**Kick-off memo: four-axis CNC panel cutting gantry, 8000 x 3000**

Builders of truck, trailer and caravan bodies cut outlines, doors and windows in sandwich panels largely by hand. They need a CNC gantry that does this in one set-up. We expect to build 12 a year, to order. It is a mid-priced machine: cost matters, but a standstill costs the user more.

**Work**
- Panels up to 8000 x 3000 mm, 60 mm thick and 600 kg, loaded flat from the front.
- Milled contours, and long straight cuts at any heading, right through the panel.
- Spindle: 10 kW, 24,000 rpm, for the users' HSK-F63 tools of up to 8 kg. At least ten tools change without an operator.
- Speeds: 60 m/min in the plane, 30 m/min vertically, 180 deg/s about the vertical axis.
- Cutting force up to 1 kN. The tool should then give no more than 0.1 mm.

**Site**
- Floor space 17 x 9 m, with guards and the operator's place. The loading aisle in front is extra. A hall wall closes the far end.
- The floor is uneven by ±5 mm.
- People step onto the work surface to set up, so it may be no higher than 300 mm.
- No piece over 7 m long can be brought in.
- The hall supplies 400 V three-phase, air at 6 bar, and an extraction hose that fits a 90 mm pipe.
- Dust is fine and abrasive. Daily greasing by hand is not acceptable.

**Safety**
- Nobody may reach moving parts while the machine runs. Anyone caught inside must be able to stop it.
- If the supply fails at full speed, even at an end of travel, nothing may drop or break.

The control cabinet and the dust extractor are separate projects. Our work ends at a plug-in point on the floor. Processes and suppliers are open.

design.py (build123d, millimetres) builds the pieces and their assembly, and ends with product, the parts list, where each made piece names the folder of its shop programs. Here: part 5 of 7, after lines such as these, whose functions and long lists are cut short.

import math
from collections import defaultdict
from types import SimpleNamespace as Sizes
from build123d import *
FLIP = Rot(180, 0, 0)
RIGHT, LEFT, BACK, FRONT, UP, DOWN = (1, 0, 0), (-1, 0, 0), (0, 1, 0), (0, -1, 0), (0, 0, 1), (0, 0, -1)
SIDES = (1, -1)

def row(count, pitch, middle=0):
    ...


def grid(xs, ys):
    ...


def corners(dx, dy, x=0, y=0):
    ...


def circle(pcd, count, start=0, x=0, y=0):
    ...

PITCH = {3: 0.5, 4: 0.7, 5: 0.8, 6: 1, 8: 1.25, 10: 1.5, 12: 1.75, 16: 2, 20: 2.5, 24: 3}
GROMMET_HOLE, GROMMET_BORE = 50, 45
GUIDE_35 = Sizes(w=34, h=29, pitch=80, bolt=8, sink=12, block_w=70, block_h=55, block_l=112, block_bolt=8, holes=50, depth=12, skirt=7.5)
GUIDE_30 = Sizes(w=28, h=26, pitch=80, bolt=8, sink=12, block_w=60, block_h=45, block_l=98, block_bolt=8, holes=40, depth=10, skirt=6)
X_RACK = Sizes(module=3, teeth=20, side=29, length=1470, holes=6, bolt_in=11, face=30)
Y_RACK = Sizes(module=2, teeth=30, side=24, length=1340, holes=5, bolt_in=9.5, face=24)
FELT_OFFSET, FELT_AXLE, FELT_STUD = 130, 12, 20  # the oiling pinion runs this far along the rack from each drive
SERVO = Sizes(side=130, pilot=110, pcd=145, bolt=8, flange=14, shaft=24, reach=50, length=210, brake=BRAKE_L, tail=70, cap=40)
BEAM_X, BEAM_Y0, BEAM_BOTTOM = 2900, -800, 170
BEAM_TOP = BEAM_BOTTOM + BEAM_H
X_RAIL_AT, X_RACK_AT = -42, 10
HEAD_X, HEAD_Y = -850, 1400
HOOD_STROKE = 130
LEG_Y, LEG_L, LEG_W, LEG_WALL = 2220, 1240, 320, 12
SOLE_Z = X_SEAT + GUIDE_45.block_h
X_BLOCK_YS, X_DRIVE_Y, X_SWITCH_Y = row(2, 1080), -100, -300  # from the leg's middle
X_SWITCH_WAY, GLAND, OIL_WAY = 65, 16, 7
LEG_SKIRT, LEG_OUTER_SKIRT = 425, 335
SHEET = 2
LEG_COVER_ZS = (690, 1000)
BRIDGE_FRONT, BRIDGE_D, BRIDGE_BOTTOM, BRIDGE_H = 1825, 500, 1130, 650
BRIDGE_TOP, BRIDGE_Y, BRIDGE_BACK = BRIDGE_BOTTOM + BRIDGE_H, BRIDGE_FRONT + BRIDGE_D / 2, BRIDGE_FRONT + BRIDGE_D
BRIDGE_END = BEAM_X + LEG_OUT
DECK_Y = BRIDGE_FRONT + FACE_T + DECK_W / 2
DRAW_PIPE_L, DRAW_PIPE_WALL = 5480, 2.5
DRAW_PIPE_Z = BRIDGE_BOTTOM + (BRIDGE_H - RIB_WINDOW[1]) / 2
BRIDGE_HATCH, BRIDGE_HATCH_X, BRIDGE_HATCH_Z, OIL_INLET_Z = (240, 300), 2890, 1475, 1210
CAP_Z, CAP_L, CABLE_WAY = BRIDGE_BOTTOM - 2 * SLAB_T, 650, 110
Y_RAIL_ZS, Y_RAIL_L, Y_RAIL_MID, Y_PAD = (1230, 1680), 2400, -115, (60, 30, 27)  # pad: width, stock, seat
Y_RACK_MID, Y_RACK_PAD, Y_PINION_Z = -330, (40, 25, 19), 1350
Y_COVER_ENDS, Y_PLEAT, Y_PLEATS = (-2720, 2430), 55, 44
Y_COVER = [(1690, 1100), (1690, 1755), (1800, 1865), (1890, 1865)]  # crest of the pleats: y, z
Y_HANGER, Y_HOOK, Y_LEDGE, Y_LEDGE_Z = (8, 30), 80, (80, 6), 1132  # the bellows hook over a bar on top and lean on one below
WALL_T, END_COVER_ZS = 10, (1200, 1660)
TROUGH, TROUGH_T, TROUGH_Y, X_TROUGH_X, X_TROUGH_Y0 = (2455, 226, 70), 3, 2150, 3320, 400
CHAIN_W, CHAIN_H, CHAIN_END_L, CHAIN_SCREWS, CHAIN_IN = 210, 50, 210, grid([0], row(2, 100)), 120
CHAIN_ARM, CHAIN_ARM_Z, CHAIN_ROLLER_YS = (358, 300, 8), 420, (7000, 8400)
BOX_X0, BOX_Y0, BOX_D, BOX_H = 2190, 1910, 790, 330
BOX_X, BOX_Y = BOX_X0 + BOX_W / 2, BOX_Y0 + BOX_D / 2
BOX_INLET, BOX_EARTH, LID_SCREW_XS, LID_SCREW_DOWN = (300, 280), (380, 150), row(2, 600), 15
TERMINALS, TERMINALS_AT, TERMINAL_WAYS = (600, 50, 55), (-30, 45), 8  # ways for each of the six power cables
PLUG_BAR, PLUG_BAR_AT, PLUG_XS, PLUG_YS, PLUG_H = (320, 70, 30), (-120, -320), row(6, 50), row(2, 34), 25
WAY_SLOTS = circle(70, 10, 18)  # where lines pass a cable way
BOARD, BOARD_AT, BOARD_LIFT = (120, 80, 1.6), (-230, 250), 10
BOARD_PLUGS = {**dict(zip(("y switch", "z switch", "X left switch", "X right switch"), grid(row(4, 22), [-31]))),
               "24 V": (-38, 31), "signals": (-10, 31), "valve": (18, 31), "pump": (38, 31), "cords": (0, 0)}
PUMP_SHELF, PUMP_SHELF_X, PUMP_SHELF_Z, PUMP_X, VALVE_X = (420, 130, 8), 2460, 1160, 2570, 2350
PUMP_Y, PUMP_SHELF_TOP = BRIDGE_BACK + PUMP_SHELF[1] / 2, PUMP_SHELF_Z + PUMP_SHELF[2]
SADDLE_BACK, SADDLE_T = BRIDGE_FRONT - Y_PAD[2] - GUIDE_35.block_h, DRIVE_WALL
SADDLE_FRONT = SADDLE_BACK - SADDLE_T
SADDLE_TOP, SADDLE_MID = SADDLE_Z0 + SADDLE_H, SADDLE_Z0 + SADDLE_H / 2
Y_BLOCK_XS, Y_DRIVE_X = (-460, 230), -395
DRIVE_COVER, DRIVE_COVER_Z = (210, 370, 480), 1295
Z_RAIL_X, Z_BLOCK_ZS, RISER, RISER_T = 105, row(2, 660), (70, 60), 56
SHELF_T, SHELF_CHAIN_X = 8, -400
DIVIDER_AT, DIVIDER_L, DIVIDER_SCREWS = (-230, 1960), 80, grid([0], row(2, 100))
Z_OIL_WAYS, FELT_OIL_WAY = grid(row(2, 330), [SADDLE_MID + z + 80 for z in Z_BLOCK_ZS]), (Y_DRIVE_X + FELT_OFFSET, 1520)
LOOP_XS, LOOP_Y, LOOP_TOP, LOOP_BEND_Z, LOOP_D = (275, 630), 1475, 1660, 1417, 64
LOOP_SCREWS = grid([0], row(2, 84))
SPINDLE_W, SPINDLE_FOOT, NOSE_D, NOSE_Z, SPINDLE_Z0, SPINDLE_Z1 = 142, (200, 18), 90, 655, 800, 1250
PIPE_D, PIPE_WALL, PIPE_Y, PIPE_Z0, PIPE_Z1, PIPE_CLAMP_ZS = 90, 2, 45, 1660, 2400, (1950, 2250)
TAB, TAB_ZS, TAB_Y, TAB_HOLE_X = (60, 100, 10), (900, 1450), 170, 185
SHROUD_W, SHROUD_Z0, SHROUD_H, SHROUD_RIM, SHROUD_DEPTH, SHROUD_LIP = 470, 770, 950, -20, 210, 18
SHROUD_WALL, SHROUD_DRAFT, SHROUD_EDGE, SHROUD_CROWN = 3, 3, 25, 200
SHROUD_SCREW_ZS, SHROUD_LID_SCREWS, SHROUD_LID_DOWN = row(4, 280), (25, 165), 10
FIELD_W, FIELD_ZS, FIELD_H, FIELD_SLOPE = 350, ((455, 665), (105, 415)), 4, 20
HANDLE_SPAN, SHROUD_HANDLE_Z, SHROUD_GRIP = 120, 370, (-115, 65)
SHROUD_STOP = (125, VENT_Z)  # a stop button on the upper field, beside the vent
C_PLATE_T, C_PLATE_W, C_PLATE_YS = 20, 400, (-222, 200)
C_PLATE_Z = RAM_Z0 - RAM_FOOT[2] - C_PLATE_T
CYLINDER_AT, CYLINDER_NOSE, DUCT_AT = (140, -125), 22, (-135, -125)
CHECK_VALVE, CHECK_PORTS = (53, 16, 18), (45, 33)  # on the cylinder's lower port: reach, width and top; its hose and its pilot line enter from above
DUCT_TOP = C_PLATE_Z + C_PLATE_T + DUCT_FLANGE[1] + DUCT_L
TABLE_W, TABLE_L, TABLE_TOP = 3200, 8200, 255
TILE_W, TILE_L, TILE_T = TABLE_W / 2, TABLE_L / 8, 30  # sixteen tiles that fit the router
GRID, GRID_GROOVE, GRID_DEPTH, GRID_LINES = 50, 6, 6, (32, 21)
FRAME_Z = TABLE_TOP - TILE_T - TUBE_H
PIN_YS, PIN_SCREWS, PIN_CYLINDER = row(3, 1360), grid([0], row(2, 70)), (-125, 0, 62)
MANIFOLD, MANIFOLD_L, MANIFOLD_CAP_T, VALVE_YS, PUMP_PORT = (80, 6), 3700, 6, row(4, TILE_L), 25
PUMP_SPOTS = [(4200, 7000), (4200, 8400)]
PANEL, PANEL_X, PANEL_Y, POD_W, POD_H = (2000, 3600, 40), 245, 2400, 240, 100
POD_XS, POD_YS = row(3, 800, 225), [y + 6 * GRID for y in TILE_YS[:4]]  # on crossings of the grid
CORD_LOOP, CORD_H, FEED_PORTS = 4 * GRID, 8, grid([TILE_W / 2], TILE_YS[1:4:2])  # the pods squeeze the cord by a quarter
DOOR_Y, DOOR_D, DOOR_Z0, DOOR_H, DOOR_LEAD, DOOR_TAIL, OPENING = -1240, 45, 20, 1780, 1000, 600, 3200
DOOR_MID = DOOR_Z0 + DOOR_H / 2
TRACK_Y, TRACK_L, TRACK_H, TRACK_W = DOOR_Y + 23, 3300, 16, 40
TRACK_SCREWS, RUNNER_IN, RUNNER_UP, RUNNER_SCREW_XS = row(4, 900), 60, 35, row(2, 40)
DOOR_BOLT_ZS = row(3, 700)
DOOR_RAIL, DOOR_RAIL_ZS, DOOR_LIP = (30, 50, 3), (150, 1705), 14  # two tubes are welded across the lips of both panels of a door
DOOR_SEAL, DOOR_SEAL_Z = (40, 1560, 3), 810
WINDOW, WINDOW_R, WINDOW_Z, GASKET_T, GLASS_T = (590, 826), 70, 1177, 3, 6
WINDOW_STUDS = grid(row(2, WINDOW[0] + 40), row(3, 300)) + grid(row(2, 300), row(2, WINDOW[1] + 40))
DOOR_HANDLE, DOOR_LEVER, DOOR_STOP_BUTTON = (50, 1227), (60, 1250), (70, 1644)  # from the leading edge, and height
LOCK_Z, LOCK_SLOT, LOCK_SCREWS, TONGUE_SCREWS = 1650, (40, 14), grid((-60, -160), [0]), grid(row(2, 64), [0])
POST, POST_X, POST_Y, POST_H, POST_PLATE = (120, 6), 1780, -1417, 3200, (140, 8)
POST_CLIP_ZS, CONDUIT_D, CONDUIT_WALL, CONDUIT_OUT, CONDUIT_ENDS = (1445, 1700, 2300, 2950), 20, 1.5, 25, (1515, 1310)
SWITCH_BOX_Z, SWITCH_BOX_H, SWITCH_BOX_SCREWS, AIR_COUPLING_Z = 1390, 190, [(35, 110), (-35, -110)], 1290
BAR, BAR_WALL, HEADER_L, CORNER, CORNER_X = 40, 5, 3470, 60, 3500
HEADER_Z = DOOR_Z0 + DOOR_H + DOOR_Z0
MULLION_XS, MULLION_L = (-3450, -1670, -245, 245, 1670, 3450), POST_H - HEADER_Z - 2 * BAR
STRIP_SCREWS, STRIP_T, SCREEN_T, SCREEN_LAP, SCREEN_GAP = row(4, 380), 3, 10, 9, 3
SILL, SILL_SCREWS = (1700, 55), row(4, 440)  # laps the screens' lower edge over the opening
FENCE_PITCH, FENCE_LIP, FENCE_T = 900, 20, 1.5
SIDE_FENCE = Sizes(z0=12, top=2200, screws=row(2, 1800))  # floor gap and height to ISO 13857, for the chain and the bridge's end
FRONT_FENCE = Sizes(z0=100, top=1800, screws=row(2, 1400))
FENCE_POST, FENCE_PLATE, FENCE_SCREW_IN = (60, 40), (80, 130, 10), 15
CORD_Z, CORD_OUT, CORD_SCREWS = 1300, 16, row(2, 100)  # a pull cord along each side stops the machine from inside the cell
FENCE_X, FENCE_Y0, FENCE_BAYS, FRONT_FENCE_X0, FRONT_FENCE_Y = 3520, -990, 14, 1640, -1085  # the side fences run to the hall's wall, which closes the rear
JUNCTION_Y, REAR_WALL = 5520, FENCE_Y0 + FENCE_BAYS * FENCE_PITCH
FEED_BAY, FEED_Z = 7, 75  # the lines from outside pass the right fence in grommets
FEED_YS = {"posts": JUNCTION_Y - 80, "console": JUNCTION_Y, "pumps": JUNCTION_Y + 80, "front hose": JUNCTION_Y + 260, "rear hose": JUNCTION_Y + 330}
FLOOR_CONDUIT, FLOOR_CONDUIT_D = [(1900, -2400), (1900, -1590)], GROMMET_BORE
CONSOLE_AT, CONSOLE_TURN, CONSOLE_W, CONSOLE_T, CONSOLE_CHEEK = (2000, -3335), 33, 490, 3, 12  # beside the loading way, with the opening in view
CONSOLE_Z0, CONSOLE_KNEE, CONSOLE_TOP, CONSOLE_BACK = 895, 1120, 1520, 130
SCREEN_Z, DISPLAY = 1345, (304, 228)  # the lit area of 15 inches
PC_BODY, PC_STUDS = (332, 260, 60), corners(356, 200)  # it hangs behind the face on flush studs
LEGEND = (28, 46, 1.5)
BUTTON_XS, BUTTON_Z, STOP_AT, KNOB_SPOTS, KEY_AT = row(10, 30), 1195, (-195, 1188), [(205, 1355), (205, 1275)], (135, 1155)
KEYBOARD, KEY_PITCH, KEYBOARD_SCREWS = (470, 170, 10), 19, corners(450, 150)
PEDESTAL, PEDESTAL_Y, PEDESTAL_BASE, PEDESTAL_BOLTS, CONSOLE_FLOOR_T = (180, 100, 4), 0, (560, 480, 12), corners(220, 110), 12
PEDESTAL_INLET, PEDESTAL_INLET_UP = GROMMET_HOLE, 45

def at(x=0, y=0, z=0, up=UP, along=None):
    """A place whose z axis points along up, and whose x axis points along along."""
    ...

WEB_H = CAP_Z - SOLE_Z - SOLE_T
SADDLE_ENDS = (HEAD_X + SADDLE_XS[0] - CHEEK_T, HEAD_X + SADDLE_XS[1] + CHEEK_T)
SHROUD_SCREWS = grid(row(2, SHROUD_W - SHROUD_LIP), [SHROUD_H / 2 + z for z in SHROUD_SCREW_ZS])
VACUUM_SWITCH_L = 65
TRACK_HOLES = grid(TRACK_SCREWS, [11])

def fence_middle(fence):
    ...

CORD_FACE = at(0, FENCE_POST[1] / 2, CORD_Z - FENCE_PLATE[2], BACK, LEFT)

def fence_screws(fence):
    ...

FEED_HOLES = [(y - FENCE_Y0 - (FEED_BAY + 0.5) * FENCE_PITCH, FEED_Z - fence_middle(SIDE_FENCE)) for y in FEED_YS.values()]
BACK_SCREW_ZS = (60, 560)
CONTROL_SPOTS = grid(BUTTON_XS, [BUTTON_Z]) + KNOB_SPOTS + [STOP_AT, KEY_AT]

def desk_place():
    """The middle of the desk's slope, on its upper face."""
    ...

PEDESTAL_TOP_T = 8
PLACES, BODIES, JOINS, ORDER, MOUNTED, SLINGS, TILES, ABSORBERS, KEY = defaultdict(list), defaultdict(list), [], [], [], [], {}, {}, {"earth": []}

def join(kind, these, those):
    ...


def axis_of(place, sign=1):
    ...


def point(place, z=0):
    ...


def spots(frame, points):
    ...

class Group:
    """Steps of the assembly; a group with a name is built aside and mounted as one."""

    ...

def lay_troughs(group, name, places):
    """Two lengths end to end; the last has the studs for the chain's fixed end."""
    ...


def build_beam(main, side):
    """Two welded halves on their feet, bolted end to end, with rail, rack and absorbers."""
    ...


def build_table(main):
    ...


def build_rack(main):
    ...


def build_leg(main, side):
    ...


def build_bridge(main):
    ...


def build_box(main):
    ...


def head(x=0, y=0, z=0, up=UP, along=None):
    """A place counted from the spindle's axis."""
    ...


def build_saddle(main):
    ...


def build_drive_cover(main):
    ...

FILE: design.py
def build_shroud(main):
    top = SHROUD_Z0 + SHROUD_H
    for side, piece in ((-1, "Shroud left side"), (1, "Shroud right side")):
        flank, wall = Group(f"shroud {side}", "ram"), head(side * SHROUD_W / 2, SHROUD_RIM, top - SHROUD_H / 2, (-side, 0, 0), (0, -side, 0))
        sheet = flank.put(piece, wall)
        flank.clinch(sheet, head(side * (SHROUD_W - SHROUD_LIP) / 2, SHROUD_RIM + SHEET, top - SHROUD_H / 2, BACK), grid([0], SHROUD_SCREW_ZS))
        flank.clinch(sheet, head(side * (SHROUD_W / 2 - SHEET), SHROUD_RIM, top - SHROUD_LID_DOWN, (-side, 0, 0)), grid(SHROUD_LID_SCREWS, [0]))
        grip = wall * Pos(-side * 40, SHROUD_HANDLE_Z - SHROUD_H / 2) * Rot(0, 0, 90)
        flank.put("Handle", grip * FLIP, travel=30)
        flank.screws("Screw M5x12", grip * Pos(0, 0, SHEET), grid(row(2, HANDLE_SPAN), [0]))
        if side > 0:
            elbow = head(SHROUD_W / 2, LOOP_Y - HEAD_Y, LOOP_TOP, RIGHT, UP)
            flank.clinch(sheet, elbow * FLIP * Pos(0, 0, SHEET), LOOP_SCREWS)
            flank.put("Loop elbow", elbow, travel=30)
            flank.screws("Button screw M5x12", elbow * Pos(0, 0, 5), LOOP_SCREWS)
        main.mount(flank, (side, 0, 0), 90)
    main.put("Shroud lid", head(0, 0, top + 2 * SHEET, DOWN, LEFT), way=FRONT, body="ram")
    for side in SIDES:
        face = head(side * (SHROUD_W / 2 + SHEET), SHROUD_RIM, top - SHROUD_LID_DOWN, (side, 0, 0))
        main.screws("Button screw M5x8", face, grid(SHROUD_LID_SCREWS, [0]), "ram")
    main.screws("Screw M6x12", head(0, TAB_Y - SHEET, 0, FRONT), grid(row(2, 2 * TAB_HOLE_X), [z + dz for z in TAB_ZS for dz in row(2, 60)]), "ram")
    rim = head(0, SHROUD_RIM, SHROUD_Z0, FRONT)
    front, grip = Group("shroud", "ram"), rim * Pos(*SHROUD_GRIP, SHROUD_DEPTH)
    front.put("Shroud", rim)
    front.put("Handle", grip, travel=30)
    front.screws("Screw M5x12", grip * FLIP * Pos(0, 0, SHROUD_WALL), grid(row(2, HANDLE_SPAN), [0]))
    control(front, "Stop button", rim * Pos(*SHROUD_STOP, SHROUD_DEPTH + FIELD_H), SHROUD_WALL, "Stop collar")
    main.mount(front, FRONT, 250)
    main.screws("Button screw M5x8", rim * Pos(0, 0, SHROUD_WALL), SHROUD_SCREWS, "ram")


Y_CHAIN_FIXED = BOX_X0 - TROUGH[0] - 1 - CHAIN_IN
X_CHAIN_FIXED, X_CHAIN_MOVING = X_TROUGH_Y0 + 2 * TROUGH[0] - CHAIN_IN, LEG_Y + CHAIN_ARM[1] / 2 - 30


def build_covers(main):
    MOUNTED.extend(lay_troughs(main, "x trough", [at(X_TROUGH_X, y, 0, UP, BACK) for y in row(2, TROUGH[0], X_TROUGH_Y0 + TROUGH[0])]))
    MOUNTED.extend(main.put("Chain roller", *spots(at(X_TROUGH_X), grid([0], CHAIN_ROLLER_YS))))
    MOUNTED.extend(main.put("Connector box", at(X_TROUGH_X, JUNCTION_Y)))
    for place, body, fastener in ((at(X_TROUGH_X, X_CHAIN_FIXED, TROUGH_T, UP, BACK), "frame", "Nut M5"),
                                  (at(X_TROUGH_X, X_CHAIN_MOVING, CHAIN_ARM_Z + CHAIN_ARM[2], UP, BACK), "bridge", "Button screw M5x12"),
                                  (at(Y_CHAIN_FIXED, TROUGH_Y, BRIDGE_TOP + TROUGH_T), "bridge", "Nut M5"),
                                  (at(HEAD_X + SHELF_CHAIN_X, TROUGH_Y, SADDLE_TOP + SHELF_T), "saddle", "Button screw M5x12")):
        main.put("Chain end", place, travel=100, body=body)
        main.screws(fastener, place * Pos(0, 0, 5), CHAIN_SCREWS, body, 20)
    for side in SIDES:
        for end, kind in ((-1, "front"), (1, "rear")):
            y = LEG_Y + end * (LEG_L / 2 + SHEET)
            place = at(side * BEAM_X, y, LEG_SKIRT, (0, -end, 0), (end, 0, 0))
            cover = main.put(f"Leg {kind} cover", place, way=(0, end, 0), travel=460, body="bridge")
            main.screws("Button screw M6x12", at(side * BEAM_X, y, 0, (0, end, 0), (-end, 0, 0)), grid(row(2, LEG_W + LEG_WALL), LEG_COVER_ZS), "bridge")
            bellows = main.put(f"X {kind} bellows", at(side * BEAM_X, y, BEAM_TOP, (0, end, 0), (-end, 0, 0)), way=UP, travel=230, body="bridge", glue=cover + KEY["beam end", side, end])
            SLINGS.append([*bellows, "frame", "bridge"])
    for piece, x0, x1 in (("Left end cover", -BRIDGE_END, Y_COVER_ENDS[0]), ("Right end cover", Y_COVER_ENDS[1], BRIDGE_END)):
        y, z = Y_COVER[0]
        main.put(piece, at((x0 + x1) / 2, y - SHEET, z, BACK, LEFT), way=FRONT, travel=220, body="bridge")
        main.screws("Button screw M5x12", at((x0 + x1) / 2, y - SHEET, 0, FRONT), grid(row(2, x1 - x0 - WALL_T), END_COVER_ZS), "bridge")
    for piece, x, wall, cheek in (("Y left bellows", Y_COVER_ENDS[0], 1, 0), ("Y right bellows", SADDLE_ENDS[1], 2, 1)):
        bellows = main.put(piece, at(x, BRIDGE_FRONT, BRIDGE_BOTTOM, RIGHT), way=[(0, 0, Y_HANGER[1]), (0, -260, 0)], travel=None, body="saddle",
                           glue=[KEY["walls"][wall], KEY["cheeks"][cheek]])
        SLINGS.append([*bellows, "bridge", "saddle"])


def build_work(main):
    """The panel that is being cut, on twelve of its pods; the other 20 come in a crate, with cords, hoses and four distributors."""
    places = grid(POD_XS, POD_YS)
    main.put("Sealing cord", *spots(at(z=TABLE_TOP - GRID_DEPTH), places), travel=30)
    pods = main.put("Vacuum pod", *spots(at(z=TABLE_TOP), places), travel=60)
    for pod, (x, y) in zip(pods, places):
        join("rests", [pod], [TILES[x > 0, y // TILE_L]])
    main.put("Panel", at(PANEL_X, PANEL_Y, TABLE_TOP + POD_H), way=FRONT, travel=3800, rests=pods)


def build_fence(main, fence, post_piece, panel_pieces, start, along, outward):
    """start: the outer face of the first post, on the floor. Gives the places of the posts."""
    first = at(*start, 0, UP, along)
    hand = 1 if Vector(outward).dot(first.y_axis.direction) < 0 else -1
    feet = [first * Pos(i * FENCE_PITCH, hand * FENCE_POST[1] / 2) * Rot(0, 0, 90 - 90 * hand) for i in range(len(panel_pieces) + 1)]
    plates, posts = main.put("Fence plate", *feet, way=outward), [foot * Pos(0, 0, FENCE_PLATE[2]) for foot in feet]
    MOUNTED.extend(plates)
    for post, foot in zip(main.put(post_piece, *posts), plates):
        join("weld", [post], [foot])
    panels = [at(*point(first * Pos((i + 0.5) * FENCE_PITCH, 0), fence_middle(fence)), outward) for i in range(len(panel_pieces))]
    sheets = main.unit(zip(panel_pieces, panels), outward, 30)
    main.put("Button screw M5x8", *[screw for panel in panels for screw in spots(panel * Pos(0, 0, FENCE_T), fence_screws(fence))], travel=15)
    if "Feed panel" in panel_pieces:
        main.put("Grommet", *spots(panels[FEED_BAY] * Pos(0, 0, FENCE_T), FEED_HOLES), travel=20, press=[sheets[FEED_BAY]])
    return posts


def build_side_fence(main, side):
    """The pull cord's switch sits on the middle post."""
    panels = ["Feed panel" if (side, bay) == (1, FEED_BAY) else "Fence panel" for bay in range(FENCE_BAYS)]
    faces = [post * CORD_FACE for post in build_fence(main, SIDE_FENCE, "Fence post", panels, (side * FENCE_X, FENCE_Y0), BACK, (side, 0, 0))]
    switch = faces.pop(FENCE_BAYS // 2)
    eyes = [face * Pos(0, CORD_SCREWS[1]) for face in faces]
    main.put("Cord eye", *eyes, travel=15)
    main.put("Cord switch", switch, travel=20)
    main.screws("Button screw M5x12", switch * Pos(0, 0, 6), grid([0], CORD_SCREWS), travel=70)
    KEY["cord", side] = switch, eyes


def control(group, piece, place, t, label=None):
    """A panel control with its nut, and a label under its bezel; place lies on the outer face of a sheet of thickness t."""
    if label:
        group.put(label, place, travel=10)
    names = group.put(piece, place * Pos(0, 0, LEGEND[2] if label else 0), travel=50)
    group.put("Panel nut", place * FLIP * Pos(0, 0, t), travel=45)
    return names


def build_door(main, side):
    body = "right door" if side > 0 else "left door"
    door, edge = Group(body, body), lambda x, z=DOOR_MID, up=BACK, along=LEFT: at(side * (OPENING / 2 + x), DOOR_Y, z, up, along)
    place = edge(DOOR_LEAD / 2)
    lead = door.put("Lock panel" if side > 0 else "Window panel", place)
    tail = door.put("Tail panel", edge(DOOR_LEAD + DOOR_TAIL / 2, along=(-side, 0, 0)), way=(side, 0, 0), travel=30)
    seam = at(side * (OPENING / 2 + DOOR_LEAD), DOOR_Y + DOOR_D / 2, DOOR_MID, (-side, 0, 0))
    door.clinch(tail, seam * FLIP * Pos(0, 0, SHEET), grid([0], DOOR_BOLT_ZS))
    door.screws("Button screw M5x8", seam * Pos(0, 0, SHEET), grid([0], DOOR_BOLT_ZS))
    rails = [at(side * OPENING / 2, DOOR_Y + DOOR_D + DOOR_RAIL[0] / 2, z, (side, 0, 0)) for z in DOOR_RAIL_ZS]
    door.put("Door rail", *rails, way=BACK, weld=lead + tail)
    lock = at(side * (OPENING / 2 + SHEET), DOOR_Y + DOOR_D / 2, LOCK_Z, (-side, 0, 0), UP)
    door.put("Door lock" if side > 0 else "Lock tongue", lock, way=(side, 0, 0), travel=60)
    door.screws("Button screw M5x8", lock * Pos(0, 0, SHEET), LOCK_SCREWS if side > 0 else TONGUE_SCREWS)
    if side > 0:
        control(door, "Door lever", edge(*DOOR_LEVER, FRONT, RIGHT) * Rot(0, 0, 25), SHEET)
        control(door, "Stop button", edge(*DOOR_STOP_BUTTON, FRONT, RIGHT), SHEET)
    else:
        layer = place * Pos(0, WINDOW_Z - DOOR_MID)
        door.studs(lead, layer, WINDOW_STUDS, "Stud M5x20")
        for piece, below in (("Window gasket", SHEET), ("Window glass", GASKET_T), ("Window frame", GLASS_T)):
            layer *= Pos(0, 0, below)
            door.put(piece, layer, travel=60)
        door.screws("Nut M5", layer * Pos(0, 0, SHEET), WINDOW_STUDS, travel=20)
        door.put("Door seal", at(-OPENING / 2, DOOR_Y + DOOR_D - DOOR_SEAL[0] / 2, DOOR_SEAL_Z, RIGHT), travel=20, glue=lead)
        grip = edge(*DOOR_HANDLE, FRONT, UP)
        door.put("Handle", grip, travel=30)
        door.screws("Screw M5x12", grip * FLIP * Pos(0, 0, SHEET), grid(row(2, HANDLE_SPAN), [0]))
    runners = (RUNNER_IN, DOOR_LEAD + DOOR_TAIL - RUNNER_IN)
    for z, up in ((0, UP), (HEADER_Z, DOWN)):
        track = at(side * TRACK_L / 2, TRACK_Y, z, up, (-side, 0, 0))
        names = main.unit([("Door track", track)] + [("Door runner", at(side * (OPENING / 2 + x), TRACK_Y, z, up), body) for x in runners], BACK, 45)
        if z:
            main.screws("Button screw M5x8", track * Pos(0, 0, 3), TRACK_HOLES)
        else:
            MOUNTED.append(names[0])
    main.mount(door, [(0, -65, 0), (-side * OPENING / 2, 0, 0), (0, -300, 0)])
    heights = row(2, DOOR_H - 2 * RUNNER_UP, DOOR_MID)
    main.screws("Button screw M6x16", at(0, DOOR_Y, 0, FRONT), grid([side * (OPENING / 2 + x + dx) for x in runners for dx in RUNNER_SCREW_XS], heights), body)

def build_front(main):
    """Posts, screen frame, screens and doors."""
    rails, corner_posts, posts = {}, {}, {}
    for side in SIDES:
        plate_copy = main.put("Post plate", at(side * POST_X, POST_Y))
        posts[side] = at(side * POST_X, POST_Y, 0, UP, RIGHT if side > 0 else BACK)
        post = main.put("Post", posts[side] * Pos(0, 0, POST_PLATE[1]), weld=plate_copy)
        foot = main.put("Fence plate", at(side * CORNER_X, TRACK_Y, 0, UP, BACK))
        corner_posts[side] = main.put("Corner post", at(side * CORNER_X, TRACK_Y, FENCE_PLATE[2]), weld=foot)
        MOUNTED.extend(plate_copy + foot)
        for piece, z in (("Header", HEADER_Z + BAR / 2), ("Top rail", POST_H - BAR / 2)):
            arm = main.put("Stand off", at(side * POST_X, POST_Y + POST[0] / 2, z, BACK), weld=post)
            rails[side, piece] = main.put(piece, at(0, TRACK_Y, z, (side, 0, 0), (0, side, 0)), way=BACK, weld=arm + corner_posts[side] + rails.get((-side, piece), []))
    middle, front = HEADER_Z + BAR + MULLION_L / 2, TRACK_Y - BAR / 2
    for x in MULLION_XS:
        side = 1 if x > 0 else -1
        main.put("Mullion", at(x, TRACK_Y, HEADER_Z + BAR), way=BACK, weld=rails[side, "Header"] + rails[side, "Top rail"])
    for piece, mullion, along in (("Side screen", 0, RIGHT), ("Wide screen", 1, RIGHT), ("Narrow screen", 2, RIGHT), ("Wide screen", 3, RIGHT), ("Side screen", 5, LEFT)):
        main.put(piece, at(MULLION_XS[mullion], front, middle, FRONT, along), travel=60)
    main.put("Glazing strip", *[at(x, front - SCREEN_T, middle, FRONT) for x in MULLION_XS], travel=30)
    main.screws("Button screw M5x20", at(0, front - SCREEN_T - STRIP_T, middle, FRONT), grid(MULLION_XS, STRIP_SCREWS))
    for side in SIDES:
        sill = at(side * SILL[0] / 2, front - SCREEN_T, HEADER_Z + BAR / 2, FRONT)
        main.put("Sill strip", sill, travel=30)
        main.screws("Button screw M5x8", sill * Pos(0, 0, STRIP_T), grid(SILL_SCREWS, [0]))
        build_door(main, side)
    for side, piece, end in zip(SIDES, ("Right conduit", "Left conduit"), CONDUIT_ENDS):
        line = KEY["conduit", side] = posts[side] * Pos(0, -POST[0] / 2 - CONDUIT_OUT)
        clips = main.put("Conduit clip", *[line * Pos(0, 0, z) for z in POST_CLIP_ZS if z > end], way=FRONT if side > 0 else RIGHT, travel=20)
        if side < 0:
            main.put("Air coupling", line * Pos(0, 0, AIR_COUPLING_Z), way=RIGHT, travel=20)
        conduit = main.put(piece, line * Pos(0, 0, end), travel=POST_H - end, clamp=clips)
        main.put("Conduit bush", line * Pos(0, 0, POST_H), travel=20, press=conduit)
    box = posts[1] * at(0, -POST[0] / 2, SWITCH_BOX_Z, FRONT)
    main.put("Switch box", box, travel=40)
    main.screws("Button screw M6x12", box * Pos(0, 0, 6), SWITCH_BOX_SCREWS)


CONSOLE = Pos(*CONSOLE_AT) * Rot(0, 0, CONSOLE_TURN)


def build_console(main):
    on = lambda *place: CONSOLE * at(*place)
    base = main.put("Pedestal base", on(0, PEDESTAL_Y))
    MOUNTED.extend(base)
    column = main.put("Pedestal", on(0, PEDESTAL_Y, PEDESTAL_BASE[2], BACK, UP), way=UP, weld=base)
    main.put("Pedestal top", on(0, PEDESTAL_Y, CONSOLE_Z0 - PEDESTAL_TOP_T), weld=column)
    main.put("Pedestal grommet", on(0, PEDESTAL_Y + PEDESTAL[1] / 2, PEDESTAL_BASE[2] + PEDESTAL_INLET_UP, BACK), travel=20, press=column)
    desk = Group("console")
    floor = desk.put("Console floor", on(0, 0, CONSOLE_Z0))
    cheeks = [desk.put("Console cheek", place, way=axis_of(place, side), weld=floor)[0]
              for side in SIDES for place in [on(side * (CONSOLE_W + CONSOLE_CHEEK) / 2 - CONSOLE_CHEEK / 2, 0, CONSOLE_Z0, RIGHT)]]
    face, slope = on(0, 0, SCREEN_Z, FRONT), CONSOLE * desk_place()
    front = desk.put("Console face", face * Pos(0, 0, -CONSOLE_T), way=UP, travel=450, weld=cheeks)
    desk.put("Console roof", on(0, 0, CONSOLE_TOP, DOWN, LEFT), way=UP, weld=cheeks)
    desk.studs(front, face * FLIP, PC_STUDS)
    shelf = Group("keyboard shelf")
    sheet = shelf.put("Console desk", slope * Pos(0, 0, -CONSOLE_T), weld=cheeks)
    shelf.clinch(sheet, slope * FLIP * Pos(0, 0, CONSOLE_T), KEYBOARD_SCREWS)
    desk.mount(shelf, axis_of(face), 300)
    desk.put("Panel PC", face * Pos(0, 0, -CONSOLE_T), way=axis_of(face, -1), travel=150)
    desk.screws("Nut M5", face * FLIP * Pos(0, 0, CONSOLE_T + 2), PC_STUDS, travel=20)
    buttons = ["Black button"] * 2 + ["White button"] + ["Black button"] * 2 + ["White button", "Amber button", "White button"] + ["Black button"] * 2
    for piece, (x, z) in zip(buttons + ["Override knob"] * 2 + ["Stop button", "Key switch"], CONTROL_SPOTS):
        control(desk, piece, on(x, 0, z, FRONT), CONSOLE_T, {"Stop button": "Stop collar", "Key switch": None}.get(piece, "Legend plate"))
    desk.put("Keyboard", slope, travel=40)
    desk.screws("Button screw M5x16", slope * Pos(0, 0, KEYBOARD[2]), KEYBOARD_SCREWS)
    back = on(0, CONSOLE_BACK, CONSOLE_Z0, BACK, LEFT)
    desk.put("Console back", back, travel=40)
    desk.screws("Button screw M5x12", back * Pos(0, 0, SHEET), grid(row(2, CONSOLE_W + CONSOLE_CHEEK), BACK_SCREW_ZS))
    main.mount(desk, UP, 200)
    main.screws("Screw M8x20", on(0, PEDESTAL_Y, CONSOLE_Z0 - PEDESTAL_TOP_T, DOWN), PEDESTAL_BOLTS)


def build_machine():
    main = Group()
    for side in SIDES:
        build_beam(main, side)
    build_table(main)
    build_rack(main)
    for side in SIDES:
        build_leg(main, side)
    build_bridge(main)
    build_box(main)
    build_saddle(main)
    build_shroud(main)
    build_drive_cover(main)
    build_covers(main)
    build_work(main)
    build_front(main)
    for side in SIDES:
        build_fence(main, FRONT_FENCE, "Front fence post", ["Front fence panel"] * 2, (side * FRONT_FENCE_X0, FRONT_FENCE_Y), (side, 0, 0), BACK)
        build_side_fence(main, side)
    build_console(main)


POWER, SIGNAL, CONTROL, AIR, OIL, RUBBER = "#e07818 rubber", "#2c8a3c rubber", "grey rubber", "#3a78d0 plastic", "#e8e2c8 plastic", "black rubber"
EARTH, CORD = "#a8c020 rubber", "#d0281c plastic"
POWER_LINES = {"spindle": (16, POWER), "Y power": (13, POWER), "Z power": (13, POWER), "C power": (8, POWER), "X left power": (13, POWER), "X right power": (13, POWER)}
PLUG_LINES = {"Y encoder": (8, SIGNAL), "Z encoder": (8, SIGNAL), "C encoder": (8, SIGNAL), "spindle control": (8, CONTROL),
              "X left encoder": (8, SIGNAL), "X right encoder": (8, SIGNAL)}
# In both chains the hoses lie between the power cables and the signal cables.
X_LINES = {**POWER_LINES, "earth": (7, EARTH), "air": (8, AIR), **PLUG_LINES, "24 V": (8, CONTROL), "signals": (8, CONTROL)}
Y_HOSES = {"spindle air": (8, AIR), "hood up": (6, AIR), "hood down": (6, AIR), "oil": (4, OIL)}
Y_LINES = {**dict(list(POWER_LINES.items())[:4]), **Y_HOSES, **dict(list(PLUG_LINES.items())[:4]), "y switch": (5, CONTROL), "z switch": (5, CONTROL)}
# Only cables enter the bridge's box.
X_ENTRY = {"valve": (5, CONTROL), "pump": (5, CONTROL), **{name: line for name, line in X_LINES.items() if name != "air"}}
Y_ENTRY = {name: line for name, line in Y_LINES.items() if name not in Y_HOSES}
LEG_LEADS = {"X right": {"power": (13, 1), "encoder": (8, 0), "switch": (5, 7)}, "X left": {"power": (13, 3), "encoder": (8, 4), "switch": (5, 6)}}  # diameter, slot
LEG_OIL_SLOTS = {"X right": (4, 5, 6), "X left": (9, 0, 8)}
CORD_LEAD, CORD_SLOT = 5, 2  # the lead of the bridge's pull cords
HEAD_LINES = ("hood up", "C power", "spindle control", "spindle", "C encoder", "hood down")
BOX_FLOOR = BRIDGE_TOP + SHEET
TERMINAL_X, TERMINAL_Y, TERMINAL_TOP = BOX_X + TERMINALS_AT[0], BOX_Y + TERMINALS_AT[1], BOX_FLOOR + TERMINALS[2]
X_CHAIN_ZS = (TROUGH_T + CHAIN_H / 2, CHAIN_ARM_Z + CHAIN_ARM[2] + CHAIN_H / 2)
Y_CHAIN_ZS = (BRIDGE_TOP + TROUGH_T + CHAIN_H / 2, SADDLE_TOP + SHELF_T + CHAIN_H / 2)
X_CHAIN_BEND, Y_CHAIN_BEND = 1050, -2185  # the bends' outermost points


def cable(d, finish, *stretches):
    """Each stretch is a body and its corners; these are rounded to four diameters, or to a fourth number."""
    bodies, points, radii = zip(*[(body, Vector(*p[:3]), (*p, 4 * d)[3]) for body, *stretch in stretches for p in stretch])
    legs = [b - a for a, b in zip(points, points[1:])]
    room = [leg.length / (1 if i in (0, len(legs) - 1) else 2) for i, leg in enumerate(legs)]
    through = [(bodies[0], points[0], legs[0])]
    for i in range(1, len(legs)):
        reach = min(radii[i] * math.tan(math.radians(legs[i - 1].get_angle(legs[i])) / 2), room[i - 1], room[i])
        through += [(bodies[i], points[i] + leg.normalized() * way * reach, leg) for leg, way in ((legs[i - 1], -1), (legs[i], 1))]
    through.append((bodies[-1], points[-1], legs[-1]))
    apart = [now for before, now in zip([None] + through, through) if not before or (now[1] - before[1]).length > 0.5]
    return {"d": d, "finish": finish, "through": [[body, [round(v, 1) for v in p], [round(v, 3) for v in leg.normalized()]] for body, p, leg in apart]}


def lanes(lines, names, gap):
    """Where each line lies when they run side by side."""
    widths = [lines[name][0] + gap for name in names]
    return {name: sum(widths[:i]) + widths[i] / 2 - sum(widths) / 2 for i, name in enumerate(names)}


X_LANES, X_ENTRY_LANES, Y_LANES = lanes(X_LINES, X_LINES, 2), lanes(X_ENTRY, X_ENTRY, 1.2), lanes(Y_LINES, list(Y_LINES)[::-1], 4)


def box_end(name, side):
    """Where a cable ends in the bridge's box; it comes in on side 1 and goes on from side -1."""
    if name in POWER_LINES:
        x = row(len(POWER_LINES), TERMINALS[0] / len(POWER_LINES), TERMINAL_X)[list(POWER_LINES).index(name)]
        return x, TERMINAL_Y + 15 * side, TERMINAL_TOP
    if name in PLUG_LINES:
        x, y = PLUG_XS[list(PLUG_LINES).index(name)], PLUG_YS[side < 0]
        return BOX_X + PLUG_BAR_AT[0] + x, BOX_Y + PLUG_BAR_AT[1] + y, BOX_FLOOR + PLUG_BAR[2] + PLUG_H
    return KEY["box earth"] if name == "earth" else board_plug(name)


def board_plug(name):
    x, y = BOARD_PLUGS[name]
    return BOX_X + BOARD_AT[0] + x, BOX_Y + BOARD_AT[1] + y, BRIDGE_TOP + BOARD_LIFT + BOARD[2]


def above(spot, z):
    return spot[0], spot[1], z


def x_chain(lane, start, end):
    x, (low, high) = X_TROUGH_X + lane, X_CHAIN_ZS
    return ("frame", (x, start, low), (x, X_CHAIN_FIXED - CHAIN_END_L - 1, low)), ("bridge", *[(x, X_CHAIN_BEND, z, (high - low) / 2) for z in X_CHAIN_ZS], (x, end, high))


def y_chain(lane, start, end):
    y, (low, high) = TROUGH_Y + lane, Y_CHAIN_ZS
    return ("bridge", (start, y, low), (Y_CHAIN_FIXED - CHAIN_END_L - 1, y, low)), ("saddle", *[(Y_CHAIN_BEND, y, z, (high - low) / 2) for z in Y_CHAIN_ZS], (end, y, high))


def head_loop(lane, top, end, inset=0):
    y, r = LOOP_Y + lane, (LOOP_XS[1] - LOOP_XS[0]) / 2 - inset
    near, far = HEAD_X + LOOP_XS[0] + inset, HEAD_X + LOOP_XS[1] - inset
    return ("saddle", (far, y, top), (far, y, LOOP_TOP)), ("ram", (far, y, LOOP_BEND_Z - r, r), (near, y, LOOP_BEND_Z - r, r), (near, y, end))


def chains():
    for lane in row(2, CHAIN_W - 10):
        yield cable(36, RUBBER, *x_chain(lane, X_CHAIN_FIXED - CHAIN_END_L + 10, X_CHAIN_MOVING - CHAIN_END_L))
        yield cable(36, RUBBER, *y_chain(lane, Y_CHAIN_FIXED - CHAIN_END_L + 10, HEAD_X + SHELF_CHAIN_X - CHAIN_END_L))
    yield cable(LOOP_D - 8, RUBBER, *head_loop(0, SADDLE_TOP - 50, LOOP_TOP - 60))
    yield cable(PIPE_D, "grey rubber", ("ram", *[point(head(*spot, z)) + [300] for spot, z in (
        (DUCT_AT, DUCT_TOP), (DUCT_AT, DUCT_TOP + 110), ((0, PIPE_Y), PIPE_Z0 - 110), ((0, PIPE_Y), PIPE_Z0))]))


def feeds():
    """From the connector box through the long chain and up the right leg into the bridge's box; the air goes to its valve instead."""
    y, port = BOX_Y + BOX_INLET[1], PUMP_SHELF_TOP + 26
    units = {"pump": (PUMP_X - 40, PUMP_Y + 40, PUMP_SHELF_TOP + 90), "valve": (VALVE_X - 40, PUMP_Y, PUMP_SHELF_TOP + 46)}
    for name, lane in X_ENTRY_LANES.items():
        end, inlet, top = box_end(name, 1), (BOX_X + BOX_INLET[0] + lane, y), BOX_FLOOR + (170 if name in POWER_LINES else 250)
        inside = [above(inlet, 1600), above(inlet, top), above(end, top), end]
        if name in units:
            yield cable(*X_ENTRY[name], ("bridge", units[name], above(units[name], 1500), *inside))
        else:
            yield cable(*X_ENTRY[name], *x_chain(X_LANES[name], JUNCTION_Y - 200, y), ("bridge", (X_TROUGH_X + X_LANES[name], y, 1150), *inside))
    yield cable(*X_LINES["air"], *x_chain(X_LANES["air"], JUNCTION_Y - 200, y + 30),
                ("bridge", (X_TROUGH_X + X_LANES["air"], y + 30, port), (VALVE_X, y + 30, port), (VALVE_X, PUMP_Y + 15, port)))


def down_the_leg(side, slot, lane, level):
    """From level in the bridge's right end down through a leg's cap; for the left leg first along the draw pipe."""
    (dx, dy), (py, pz) = WAY_SLOTS[slot], circle(24, 6)[lane]
    way, z = (side * BEAM_X + dx, DECK_Y + dy), DRAW_PIPE_Z + pz
    if side > 0:
        return [above(way, level), above(way, CAP_Z)]
    return [*[(x, DECK_Y + py, z) for x in row(2, -DRAW_PIPE_L - 100)], above(way, z), above(way, CAP_Z)]


def leg_lines():
    """Each leg's servo and limit switch, from the bridge's box."""
    for side, (name, leads) in zip(SIDES, LEG_LEADS.items()):
        tail, hole = point(KEY["x switch", side], 70), SOLE_Z + X_SWITCH_WAY
        inside, outside = (side * (BEAM_X + 100), tail[1]), (tail[0] + side * 25, tail[1])
        ends = [[point(socket, 30), point(socket)] for socket in KEY[name].sockets]
        ends.append([above(inside, CAP_Z - 100), above(inside, hole), above(outside, hole), above(outside, tail[2]), tail])
        for lane, ((kind, (d, slot)), finish, end) in enumerate(zip(leads.items(), (POWER, SIGNAL, CONTROL), ends)):
            start, (dx, dy), top = box_end(f"{name} {kind}", -1), WAY_SLOTS[slot], BOX_FLOOR + 130 + 35 * lane
            way, down = (BEAM_X + dx, DECK_Y + dy), down_the_leg(side, slot, lane, BRIDGE_BOTTOM)
            yield cable(d, finish, ("bridge", start, above(start, top), above(way, top), *[above(way, down[0][2])] * (side < 0), *down, *end))


def leg_oil():
    """From the pump through the bridge's back to the two blocks and the felt pinion of each leg."""
    level, inlets = CAP_Z - WEB_H / 2, iter(zip(row(6, 14, PUMP_Y), circle(24, 6)))
    for side, (name, slots_used) in zip(SIDES, LEG_OIL_SLOTS.items()):
        rail, felt = side * (BEAM_X + X_RAIL_AT), point(KEY[name].felt_place, FELT_STUD)
        ends = [[(rail, LEG_Y + y, level), (rail, LEG_Y + y, SOLE_Z)] for y in X_BLOCK_YS] + [[(rail, felt[1], level - 60), above(felt, SOLE_Z + 100), felt]]
        for lane, (slot, end) in enumerate(zip(slots_used, ends), 3):
            y, (dx, dz) = next(inlets)
            x, z, down = BRIDGE_HATCH_X + dx, OIL_INLET_Z + dz, down_the_leg(side, slot, lane, OIL_INLET_Z)
            yield cable(4, OIL, ("bridge", (PUMP_X + 50, y, z), (x, y, z), (x, BRIDGE_BACK - 60, z), *down, above(down[-1], CAP_Z - 30), (rail, down[-1][1], level), *end))


def saddle_ends(name, x):
    """From the shelf, where the line runs forward at x, to what it serves on the saddle."""
    top, front = Y_CHAIN_ZS[1], SADDLE_FRONT - 30
    if name[0] == "Z":
        end = point(KEY["Z"].sockets[name == "Z encoder"])
        return [(x, SADDLE_BACK + 60, top), (x, SADDLE_BACK + 60, end[2] + 70), above(end, end[2] + 70), end]
    if name[0] == "Y":
        encoder, reach = name == "Y encoder", 0.1 * SERVO.side
        sx, sy, sz = point(KEY["Y"].sockets[encoder], -12)
        drop, level = (sx + 42 * encoder, sy), DRIVE_COVER_Z + DRIVE_COVER[1] / 2 + 60
        return [(x, front - 40, top), (drop[0], front - 40, top - 250), (drop[0], front - 40, level), above(drop, level),
                *([above(drop, sz), (sx + reach, sy, sz)] if encoder else [(sx, sy, sz + reach)])]
    end = (HEAD_X + DIVIDER_AT[0], SADDLE_BACK + 30, DIVIDER_AT[1]) if name == "oil" else point(KEY[name], 70)
    y = front - 20 if name == "y switch" else Y_COVER[-1][0] + 50
    return [(x, y, top), (end[0], y, end[2] + 100), (end[0], y, end[2]), end]


def saddle_branches():
    """Oil from the divider to the four Y and four Z blocks and the felt pinion, and the lead that puts the two Z switches in series."""
    (x, z), back, block = DIVIDER_AT, SADDLE_BACK + 3, SADDLE_FRONT - RISER_T - 10
    oil = lambda *corners: cable(4, OIL, ("saddle", *[(HEAD_X + x, y, z) for x, y, z in corners]))
    for dx, (block_x, rail_z) in zip(row(4, 6, x), grid(Y_BLOCK_XS, Y_RAIL_ZS)):
        yield oil((dx, back + 12, z - DIVIDER_L / 2), (dx, back + 12, z - 70), (dx, back, z - 110), (dx, back, rail_z - 27),
                  (block_x - math.copysign(GUIDE_35.block_l / 2, block_x), back, rail_z - 27))
    for i, ((way_x, way_z), block_z) in enumerate(zip(Z_OIL_WAYS, Z_BLOCK_ZS * 2)):
        dx, over, rail = row(4, 6, x)[i], z + 110 - 6 * i, math.copysign(Z_RAIL_X, way_x)
        yield oil((dx, back + 12, z + DIVIDER_L / 2), (dx, back + 12, over), (way_x, back + 12, over), (way_x, back + 12, way_z), (way_x, block, way_z),
                  (rail, block, way_z), (rail, block, SADDLE_MID + block_z + GUIDE_30.block_l / 2))
    (way_x, way_z), out = FELT_OIL_WAY, SADDLE_FRONT - 25
    yield oil((x - 15, back + 12, z), (way_x, back + 12, z), (way_x, back + 12, way_z), (way_x, out, way_z), (way_x, out, Y_PINION_Z), (way_x, SADDLE_BACK - FELT_STUD, Y_PINION_Z))
    low, high = (point(KEY[name], 70) for name in ("low z switch", "z switch"))
    side, out = HEAD_X + 50, low[1] + 25
    yield cable(5, CONTROL, ("saddle", low, (HEAD_X, out, low[2]), (side, out, low[2]), (side, back + 7, low[2]), (side, back + 7, high[2]),
                             (side, out, high[2]), (HEAD_X, out, high[2]), high))


def head_ends(name, lane, inset):
    """From the loop's elbow to what the line serves under the shroud."""
    cx, cy = CYLINDER_AT
    ends = {"spindle": [(20, -95, SPINDLE_Z1 - 20)], "spindle control": [(-5, -95, SPINDLE_Z1 - 20)], "spindle air": [(-30, -95, SPINDLE_Z1 - 20)],
            "hood down": [(cx, cy, C_PLATE_Z + C_PLATE_T + HOOD_STROKE + 50)], "hood up": [(cx + CHECK_PORTS[0], cy, C_PLATE_Z + C_PLATE_T + CHECK_VALVE[2])]}
    route = [point(head(*p)) for p in ends[name]] if name in ends else [point(KEY["C"].sockets[name == "C encoder"])]
    inside = (HEAD_X + 150, LOOP_Y + lane)
    return [above(inside, LOOP_TOP + inset), above(inside, LOOP_TOP - 130), above(route[0], SPINDLE_Z1 + 90), *route]


def saddle_lines():
    """From the bridge's box, or from pump and valve, through the short chain to the saddle, and on through the loop to the head."""
    low, high = Y_CHAIN_ZS
    loop = {**lanes(Y_LINES, HEAD_LINES, 0.3), "spindle air": 0}
    for name, lane in Y_LANES.items():
        y = TROUGH_Y + lane
        if name in POWER_LINES:
            x = box_end(name, -1)[0]
            start = [(x, TERMINAL_Y - TERMINALS[1] / 2, low)]
        elif name in Y_HOSES:
            i = list(Y_HOSES).index(name)
            port = (PUMP_X - 40, PUMP_Y - 40, PUMP_SHELF_TOP + 90) if name == "oil" else (VALVE_X + 20 * i, PUMP_Y, PUMP_SHELF_TOP + 46)
            riser, x = (BOX_X0 - 100 + 15 * i, BRIDGE_BACK + 10), BOX_X0 - 400
            start = [port, above(port, 1400), above(riser, 1600), above(riser, low + 100), (riser[0], y, low + 100), (x + 150, y, low + 100)]
        else:
            plug, x = box_end(name, -1), BOX_X0 + 60
            start = [plug, above(plug, low + 80), (plug[0], y, low + 80), (x + 70, y, low + 80)]
        turn = HEAD_X + SHELF_CHAIN_X + 170 + lane
        way = [("bridge", *start), *y_chain(lane, x, turn)]
        if name in loop:
            inset = 16 * (name not in HEAD_LINES)  # a second layer in the conduit
            far, along, over = HEAD_X + LOOP_XS[1] - inset, SADDLE_BACK + 110 + lane / 2, high + 50
            way += [("saddle", (turn, along, high), (far, along, high), (far, LOOP_Y + 150, over)), *head_loop(loop[name], over, LOOP_TOP + inset, inset),
                    ("ram", *head_ends(name, loop[name], inset))]
        else:
            way.append(("saddle", *saddle_ends(name, turn)))
        yield cable(*Y_LINES[name], *way)
    (cx, cy), foot, port = CYLINDER_AT, C_PLATE_Z + C_PLATE_T, HOOD_STROKE + 41  # the check valve's pilot line, from the cylinder's upper end
    pilot = ((15, port), (CHECK_PORTS[1], port), (CHECK_PORTS[1], CHECK_VALVE[2]))
    yield cable(4, AIR, ("ram", *[point(head(cx + dx, cy, foot + z)) for dx, z in pilot]))


def table_lines():
    """Vacuum from the pumps to each tile, the leads of pumps, valves and vacuum switches, and air for the locating pins."""
    z, tail, back = FRAME_Z - MANIFOLD[0] / 2, TABLE_TOP - TILE_T - 40, JUNCTION_Y + 200
    trunk = lambda dx, x: [(X_TROUGH_X + dx, back, 10), (X_TROUGH_X + dx, 6350 + dx, 10), (x, 6350 + dx, 10)]
    valve_ys = []
    for i, (end, (px, py)) in enumerate(zip((-1, 1), PUMP_SPOTS)):
        port, valves = KEY["vacuum", end]
        start, cross, inlet = point(port, 40), FEED_YS["rear hose" if i else "front hose"], (px - 100, py - 200, 600)
        lane, side = 1200 + 60 * i, px - 370 - 55 * i
        yield cable(GROMMET_BORE, RUBBER, ("frame", start, (lane, start[1], z), (lane, cross, 25), (BEAM_X + 200, cross, 25), (X_TROUGH_X, cross, FEED_Z), (side, cross, FEED_Z),
                                           (side, cross + 450, 25), (side, inlet[1], 25), (side, *inlet[1:]), inlet))
        motor, x, y = (px, py + 350, 120), px - 280 - 20 * i, FEED_YS["pumps"] - 7 + 14 * i
        yield cable(12, POWER, ("frame", (X_TROUGH_X + 100, y, FEED_Z), (x, y, FEED_Z), (x, y + 200, 10), (x, motor[1], 10), above(motor, 10), motor))
        plug, x = point(PLACES["Vacuum switch"][i], VACUUM_SWITCH_L), 384 + 8 * i
        yield cable(5, CONTROL, ("frame", *trunk(-96 + 8 * i, x), (x, plug[1], 10), (plug[0] + 50, plug[1], z), plug))
        for valve in valves:
            x, y, _ = point(valve, 110)
            valve_ys.append(y)
            yield cable(25, RUBBER, ("frame", (x, y + 25, z), (300, y + 25, z), (500, y, z), (TILE_W / 2, y, z), (TILE_W / 2, y, tail)))
            yield cable(25, RUBBER, ("frame", (x, y - 25, z), (270, y - 25, z), (270, y - 205, z + 70), (-150, y - 205, z + 70), (-500, y - 60, z), (-TILE_W / 2, y, z), (-TILE_W / 2, y, tail)))
    for i, y in enumerate(valve_ys):
        x, dy = 400 + 8 * i, 90 - 8 * i
        yield cable(6, CONTROL, ("frame", *trunk(-80 + 8 * i, x), (x, y + 45 + dy, 10), (MANIFOLD[0] + 25, y + 45 + dy, z), (MANIFOLD[0] + 25, y + 45, z)))
    for i, pin in enumerate(PLACES["Stop pin"]):
        end, x = point(pin * Pos(*PIN_CYLINDER)), -1300 - 8 * i
        yield cable(6, AIR, ("frame", *trunk(8 * i, x), (x, end[1], 10), above(end, 10), end))


def pod_lines():
    """Each distributor feeds the row of pods before it and the row behind it."""
    low, port = TABLE_TOP + 4, TABLE_TOP + 20
    for i, (x, y) in enumerate(FEED_PORTS):
        for way, pod_y in zip((-1, 1), POD_YS[2 * i:]):
            face = pod_y - way * POD_W / 2
            for dx, pod_x in zip(row(3, 18, x), POD_XS):
                yield cable(8, RUBBER, ("frame", (dx, y + way * 18, port), (dx, y + way * 70, low), (pod_x, face - way * 50, low), (pod_x, face, port)))


def earth_lines():
    """From the connector box to a screw of their own on each beam and table frame, and to the trough's stud; the left beam's goes round by the rear wall."""
    for i, lug in enumerate(KEY["earth"]):
        end, foot, y = point(lug), point(lug, 120 + 8 * i), JUNCTION_Y - 194 + 8 * i
        lane, wall = X_TROUGH_X - 140, REAR_WALL - 20
        way = [(foot[0], y)] if end[0] > 0 else [(lane, y), (lane, JUNCTION_Y + 200), (lane + 35, JUNCTION_Y + 280), (lane + 35, wall), (-X_TROUGH_X, wall), (-X_TROUGH_X, foot[1])]
        yield cable(7, EARTH, ("frame", *[above(spot, 4) for spot in [(X_TROUGH_X - 100, y), *way, foot]], foot, end))
    stud = KEY["x trough"]
    yield cable(7, EARTH, ("frame", (stud[0], JUNCTION_Y - 200, stud[2]), stud))

def operator_lines():
    """The console's conduit along the floor, what it feeds, and the stop button and lock on the door."""
    on = lambda x, y, z: point(CONSOLE * Pos(x, y, z))
    inlet, behind, side = PEDESTAL_BASE[2] + PEDESTAL_INLET_UP, PEDESTAL_Y + PEDESTAL[1] / 2, FENCE_X + 250
    floor = [(*spot, FLOOR_CONDUIT_D / 2, 220) for spot in FLOOR_CONDUIT + [(side, FLOOR_CONDUIT[-1][1]), (side, FEED_YS["console"] - 500)]]
    yield cable(FLOOR_CONDUIT_D, RUBBER, ("frame", on(0, behind, inlet), on(0, behind + 250, inlet), *floor, *[(x, FEED_YS["console"], FEED_Z) for x in (side, X_TROUGH_X + 100)]))
    ends = [(0, CONSOLE_T + PC_BODY[2], SCREEN_Z), *[(x, 40 - LEGEND[2] * ((x, z) != KEY_AT), z) for x, z in CONTROL_SPOTS]]
    for (x, y, z), (dx, dy) in zip(ends, circle(24, 10) + circle(10, 5)):
        rise = [(dx, behind, inlet + dy), (dx, PEDESTAL_Y + dy, inlet + dy), (dx, PEDESTAL_Y + dy, CONSOLE_Z0 + 60), (x, 95, CONSOLE_Z0 + 190), (x, 95, z), (x, y, z)]
        yield cable(4, CONTROL, ("frame", *[on(*p) for p in rise]))
    lead = CONSOLE * desk_place() * Pos(0, 50)
    yield cable(4, RUBBER, ("frame", point(lead), point(lead, -50), on(60, 30, CONSOLE_KNEE - 60), on(0, 30, CONSOLE_KNEE), on(0, 30, SCREEN_Z - PC_BODY[1] / 2)))
    for (x, z), stem, dz in ((DOOR_STOP_BUTTON, 40, 4), ((24, LOCK_Z - 180), 39.5, 14)):
        x, y, post = OPENING / 2 + x, DOOR_Y + 85, OPENING / 2 + 900
        yield cable(5, CONTROL, ("right door", (x, DOOR_Y + stem, z), (x, y, z), (x + 100, y, DOOR_H), (OPENING / 2 + 1500, y, DOOR_H), (OPENING / 2 + 1500, y, 300, 300)),
                    ("frame", (post, y, 300, 300), (post, y, DOOR_H - 300 + dz), (X_TROUGH_X, y, DOOR_H - 300 + dz), (X_TROUGH_X, y, 10 + dz), (X_TROUGH_X, FENCE_Y0 + 200, 10 + dz),
                     (FENCE_X - 70, 0, 10 + dz), (FENCE_X - 70, JUNCTION_Y - 100, 10 + dz), (X_TROUGH_X + 100, JUNCTION_Y - 100, 10 + dz)))


def post_lines():
    """The maintenance switch's lead and the blow gun's air: up their conduits, along the top rail and down the corner post."""
    for side, finish, start in ((1, CONTROL, CONDUIT_ENDS[0]), (-1, AIR, CONDUIT_ENDS[1])):
        foot, y, x, over = point(KEY["conduit", side], start), TRACK_Y - 6 * side, FENCE_X + 60 + 6 * side, POST_H + 60
        feed = FEED_YS["posts"] + 6 * side
        yield cable(9, finish, ("frame", foot, above(foot, over), (foot[0] + 150, y, over), (foot[0] + 350, y, POST_H + 5), (x, y, POST_H + 5), (x, y, 15),
                                (x, feed - 200, 15), (x, feed, FEED_Z), (X_TROUGH_X + 100, feed, FEED_Z)))


def pull_cords():
    """Two cords run from each switch through the eyes and are tied to the last; the left switch's lead goes round by the rear wall."""
    for side in SIDES:
        switch, eyes = KEY["cord", side]
        x, y, z = point(switch, CORD_OUT)
        for way, run in ((-1, eyes[FENCE_BAYS // 2 - 1::-1]), (1, eyes[FENCE_BAYS // 2:])):
            yield cable(4, CORD, ("frame", (x, y + way * 20, z + 30), *[point(eye, CORD_OUT) for eye in run[:-1]], point(run[-1], CORD_OUT + 6)))
        lane, wall = X_TROUGH_X + 90, REAR_WALL - 60
        floor = [(x, JUNCTION_Y - 150, 150), (X_TROUGH_X + 100, JUNCTION_Y - 150, 150)] if side > 0 else [
            (x, y, 15), (-lane, y + 100, 3), (-lane, wall, 3), (lane, wall, 3), (lane, JUNCTION_Y + 200, 3)]
        yield cable(5, CONTROL, ("frame", (x, y, z - 40), (x, y, 300), *floor))


def inner_stops():
    """The cords under the bridge, whose two switches lie in series, their lead up through the bridge's right end, and the lead of the head's stop button."""
    for edge in SIDES:
        switch, eyes = KEY["bridge cord", edge]
        half = len(eyes) // 2
        for way, run in ((-1, eyes[half - 1::-1]), (1, eyes[half:])):
            yield cable(4, CORD, ("bridge", point(switch * Pos(way * 20, 30), CORD_OUT), *[point(eye, CORD_OUT) for eye in run[:-1]], point(run[-1], CORD_OUT + 6)))
    rear, front = (KEY["bridge cord", edge][0] for edge in SIDES)
    yield cable(CORD_LEAD, CONTROL, ("bridge", point(front * Pos(0, -40), CORD_OUT), point(rear * Pos(0, -40), CORD_OUT)))
    start, plug, (dx, dy) = point(rear * Pos(-10, -40), CORD_OUT), board_plug("cords"), WAY_SLOTS[CORD_SLOT]
    lane, behind, low, over = start[1] - 35, BRIDGE_BACK + 13, BRIDGE_BOTTOM - 15, BOX_FLOOR + 225
    way = (BEAM_X + dx, DECK_Y + dy)
    yield cable(CORD_LEAD, CONTROL, ("bridge", start, (start[0], lane, start[2]), (start[0], lane, low), (BOX_X0, lane, low), (BOX_X0, behind, low),
                                     (BOX_X0 + 200, behind, low + 30), (BRIDGE_HATCH_X, behind, low + 30), (BRIDGE_HATCH_X, behind, OIL_INLET_Z),
                                     (BRIDGE_HATCH_X, BRIDGE_BACK - 60, OIL_INLET_Z), above(way, OIL_INLET_Z), above(way, over), above(plug, over), plug))
    x, y, z = SHROUD_STOP[0], SHROUD_RIM - SHROUD_DEPTH - FIELD_H - LEGEND[2] + 40, SHROUD_Z0 + SHROUD_STOP[1]
    yield cable(5, CONTROL, ("ram", *[point(head(*p)) for p in ((x, y, z), (x, y + 35, z), (40, -95, SPINDLE_Z1 + 40), (40, -95, SPINDLE_Z1 - 20))]))


STEEL, S355, DC01, C45 = "mild steel S235", "structural steel S355", "steel DC01", "steel C45"
ALU, ALU_SHEET = "aluminium 6061-T6", "aluminium 5052-H32"
PALE, CREAM, WHITE, BLUE, BLACK = "#dcd7d0 paint", "#ddd6b8 paint", "#e4e6e2 paint", "#1462bd paint", "#121212 paint"
DOOR_GREY, POST_GREY, SHROUD_GREY, TABLE_GREY = "#aaaca6 paint", "#756f68 paint", "#9fa6aa paint", "#c4b4b0 paint"
CHAMPAGNE, PANEL_GREY, MOTOR_BLACK, BLACKENED, ZINC = "#d6cb9f paint", "#8b8a72 paint", "#1c1c1e paint", "blackened steel", "zinc steel"
SERVO_NAME = "AC servo motor 130 frame, 12 N m, 3000 rpm, 400 V 8 A, 12 N m spring brake 24 V, absolute encoder"
Z_SERVO_NAME = "AC servo motor 130 frame, 8 N m, 3000 rpm, 400 V 5.5 A, 12 N m spring brake 24 V, absolute encoder"
C_SERVO_NAME = "AC servo motor 60 frame, 1.3 N m, 3000 rpm, 400 W, absolute encoder"
GEARBOX_NAME, C_GEARBOX_NAME = "planetary gearbox size 120, 10:1, 5 arcmin", "planetary gearbox size 60, 20:1"
SPINDLE_NAME = "electrospindle motor 10 kW, 24000 rpm, 400 V 22 A, HSK-F63 with spring drawbar, fan cooled"
ANGLE_HEAD_NAME = "angle head HSK-F63, bevel gearbox 1:1, saw arbor 30 with two drive pins"
X_RACK_NAME, Y_RACK_NAME = (f"helical rack and pinion set, module {rack.module}, hardened and ground, with felt oiling pinion" for rack in (X_RACK, Y_RACK))
CYLINDER_NAME = "air cylinder ISO 6432, 25 x 130, 6 bar, with pilot-operated check valve and hand vent on its lower port"
ABSORBER_NAME = "hydraulic safety shock absorber 2000 J, M45 x 1.5, stroke 75, for 2 t at 1 m/s, with return spring and square flange"
Y_ABSORBER_NAME = "hydraulic safety shock absorber 620 J, M33 x 1.5, stroke 50, for 0.9 t at 1 m/s, with return spring and square flange"
STANDARDS = {"Screw": "ISO4762", "Button screw": "ISO7380", "Sunk screw": "ISO10642", "Bolt": "ISO4017", "Nut": "ISO4032", "Dowel": "ISO2338",
             "Clinch nut": "CLINCH", "Stud": "STUD", "Washer": "ISO7089"}


def made(material, finish, *names):
    return {name: {"folder": name.lower().replace(" ", "_"), "material": material, "finish": finish} for name in names}


def bought(name, finish="steel", grams=None, threads=None, material=C45):
    entry = {"bought": name, "finish": finish, "material": material, "grams": grams, "threads": threads}
    return {key: value for key, value in entry.items() if value}


def standard_parts():
    return {name: {"bought": f"{STANDARDS[kind]} {size}"} for name in PLACES for kind, _, size in [name.rpartition(" ")] if kind in STANDARDS and size[-1].isdigit()}


def tapped(d, points, face, depth, pitch=None):
    return [{"male": False, "d": d, "pitch": pitch or PITCH[d], "from": point(hole), "to": point(hole, -depth)} for hole in spots(face, points)]


def stud(d, z0, z1, pitch=None):
    return [{"male": True, "d": d, "pitch": pitch or PITCH[d], "from": [0, 0, z0], "to": [0, 0, z1]}]


def clip_stud(d, out):
    return [{"male": True, "d": d, "pitch": PITCH[d], "from": [0, out, 0], "to": [0, out + 8, 0]}]


def block_threads(g):
    return tapped(g.block_bolt, corners(g.holes, g.holes), at(z=g.block_h), g.depth)


def gearbox_threads(g):
    s = g.motor
    return tapped(g.bolt, circle(g.pcd, 4, 45), at(up=DOWN), 2 * g.bolt) + tapped(s.bolt, circle(s.pcd, 4, 45), at(z=g.length), 2.5 * s.bolt)


def pipe_stud(thread):
    return stud(thread.d, 0, -thread.stud, thread.pitch)
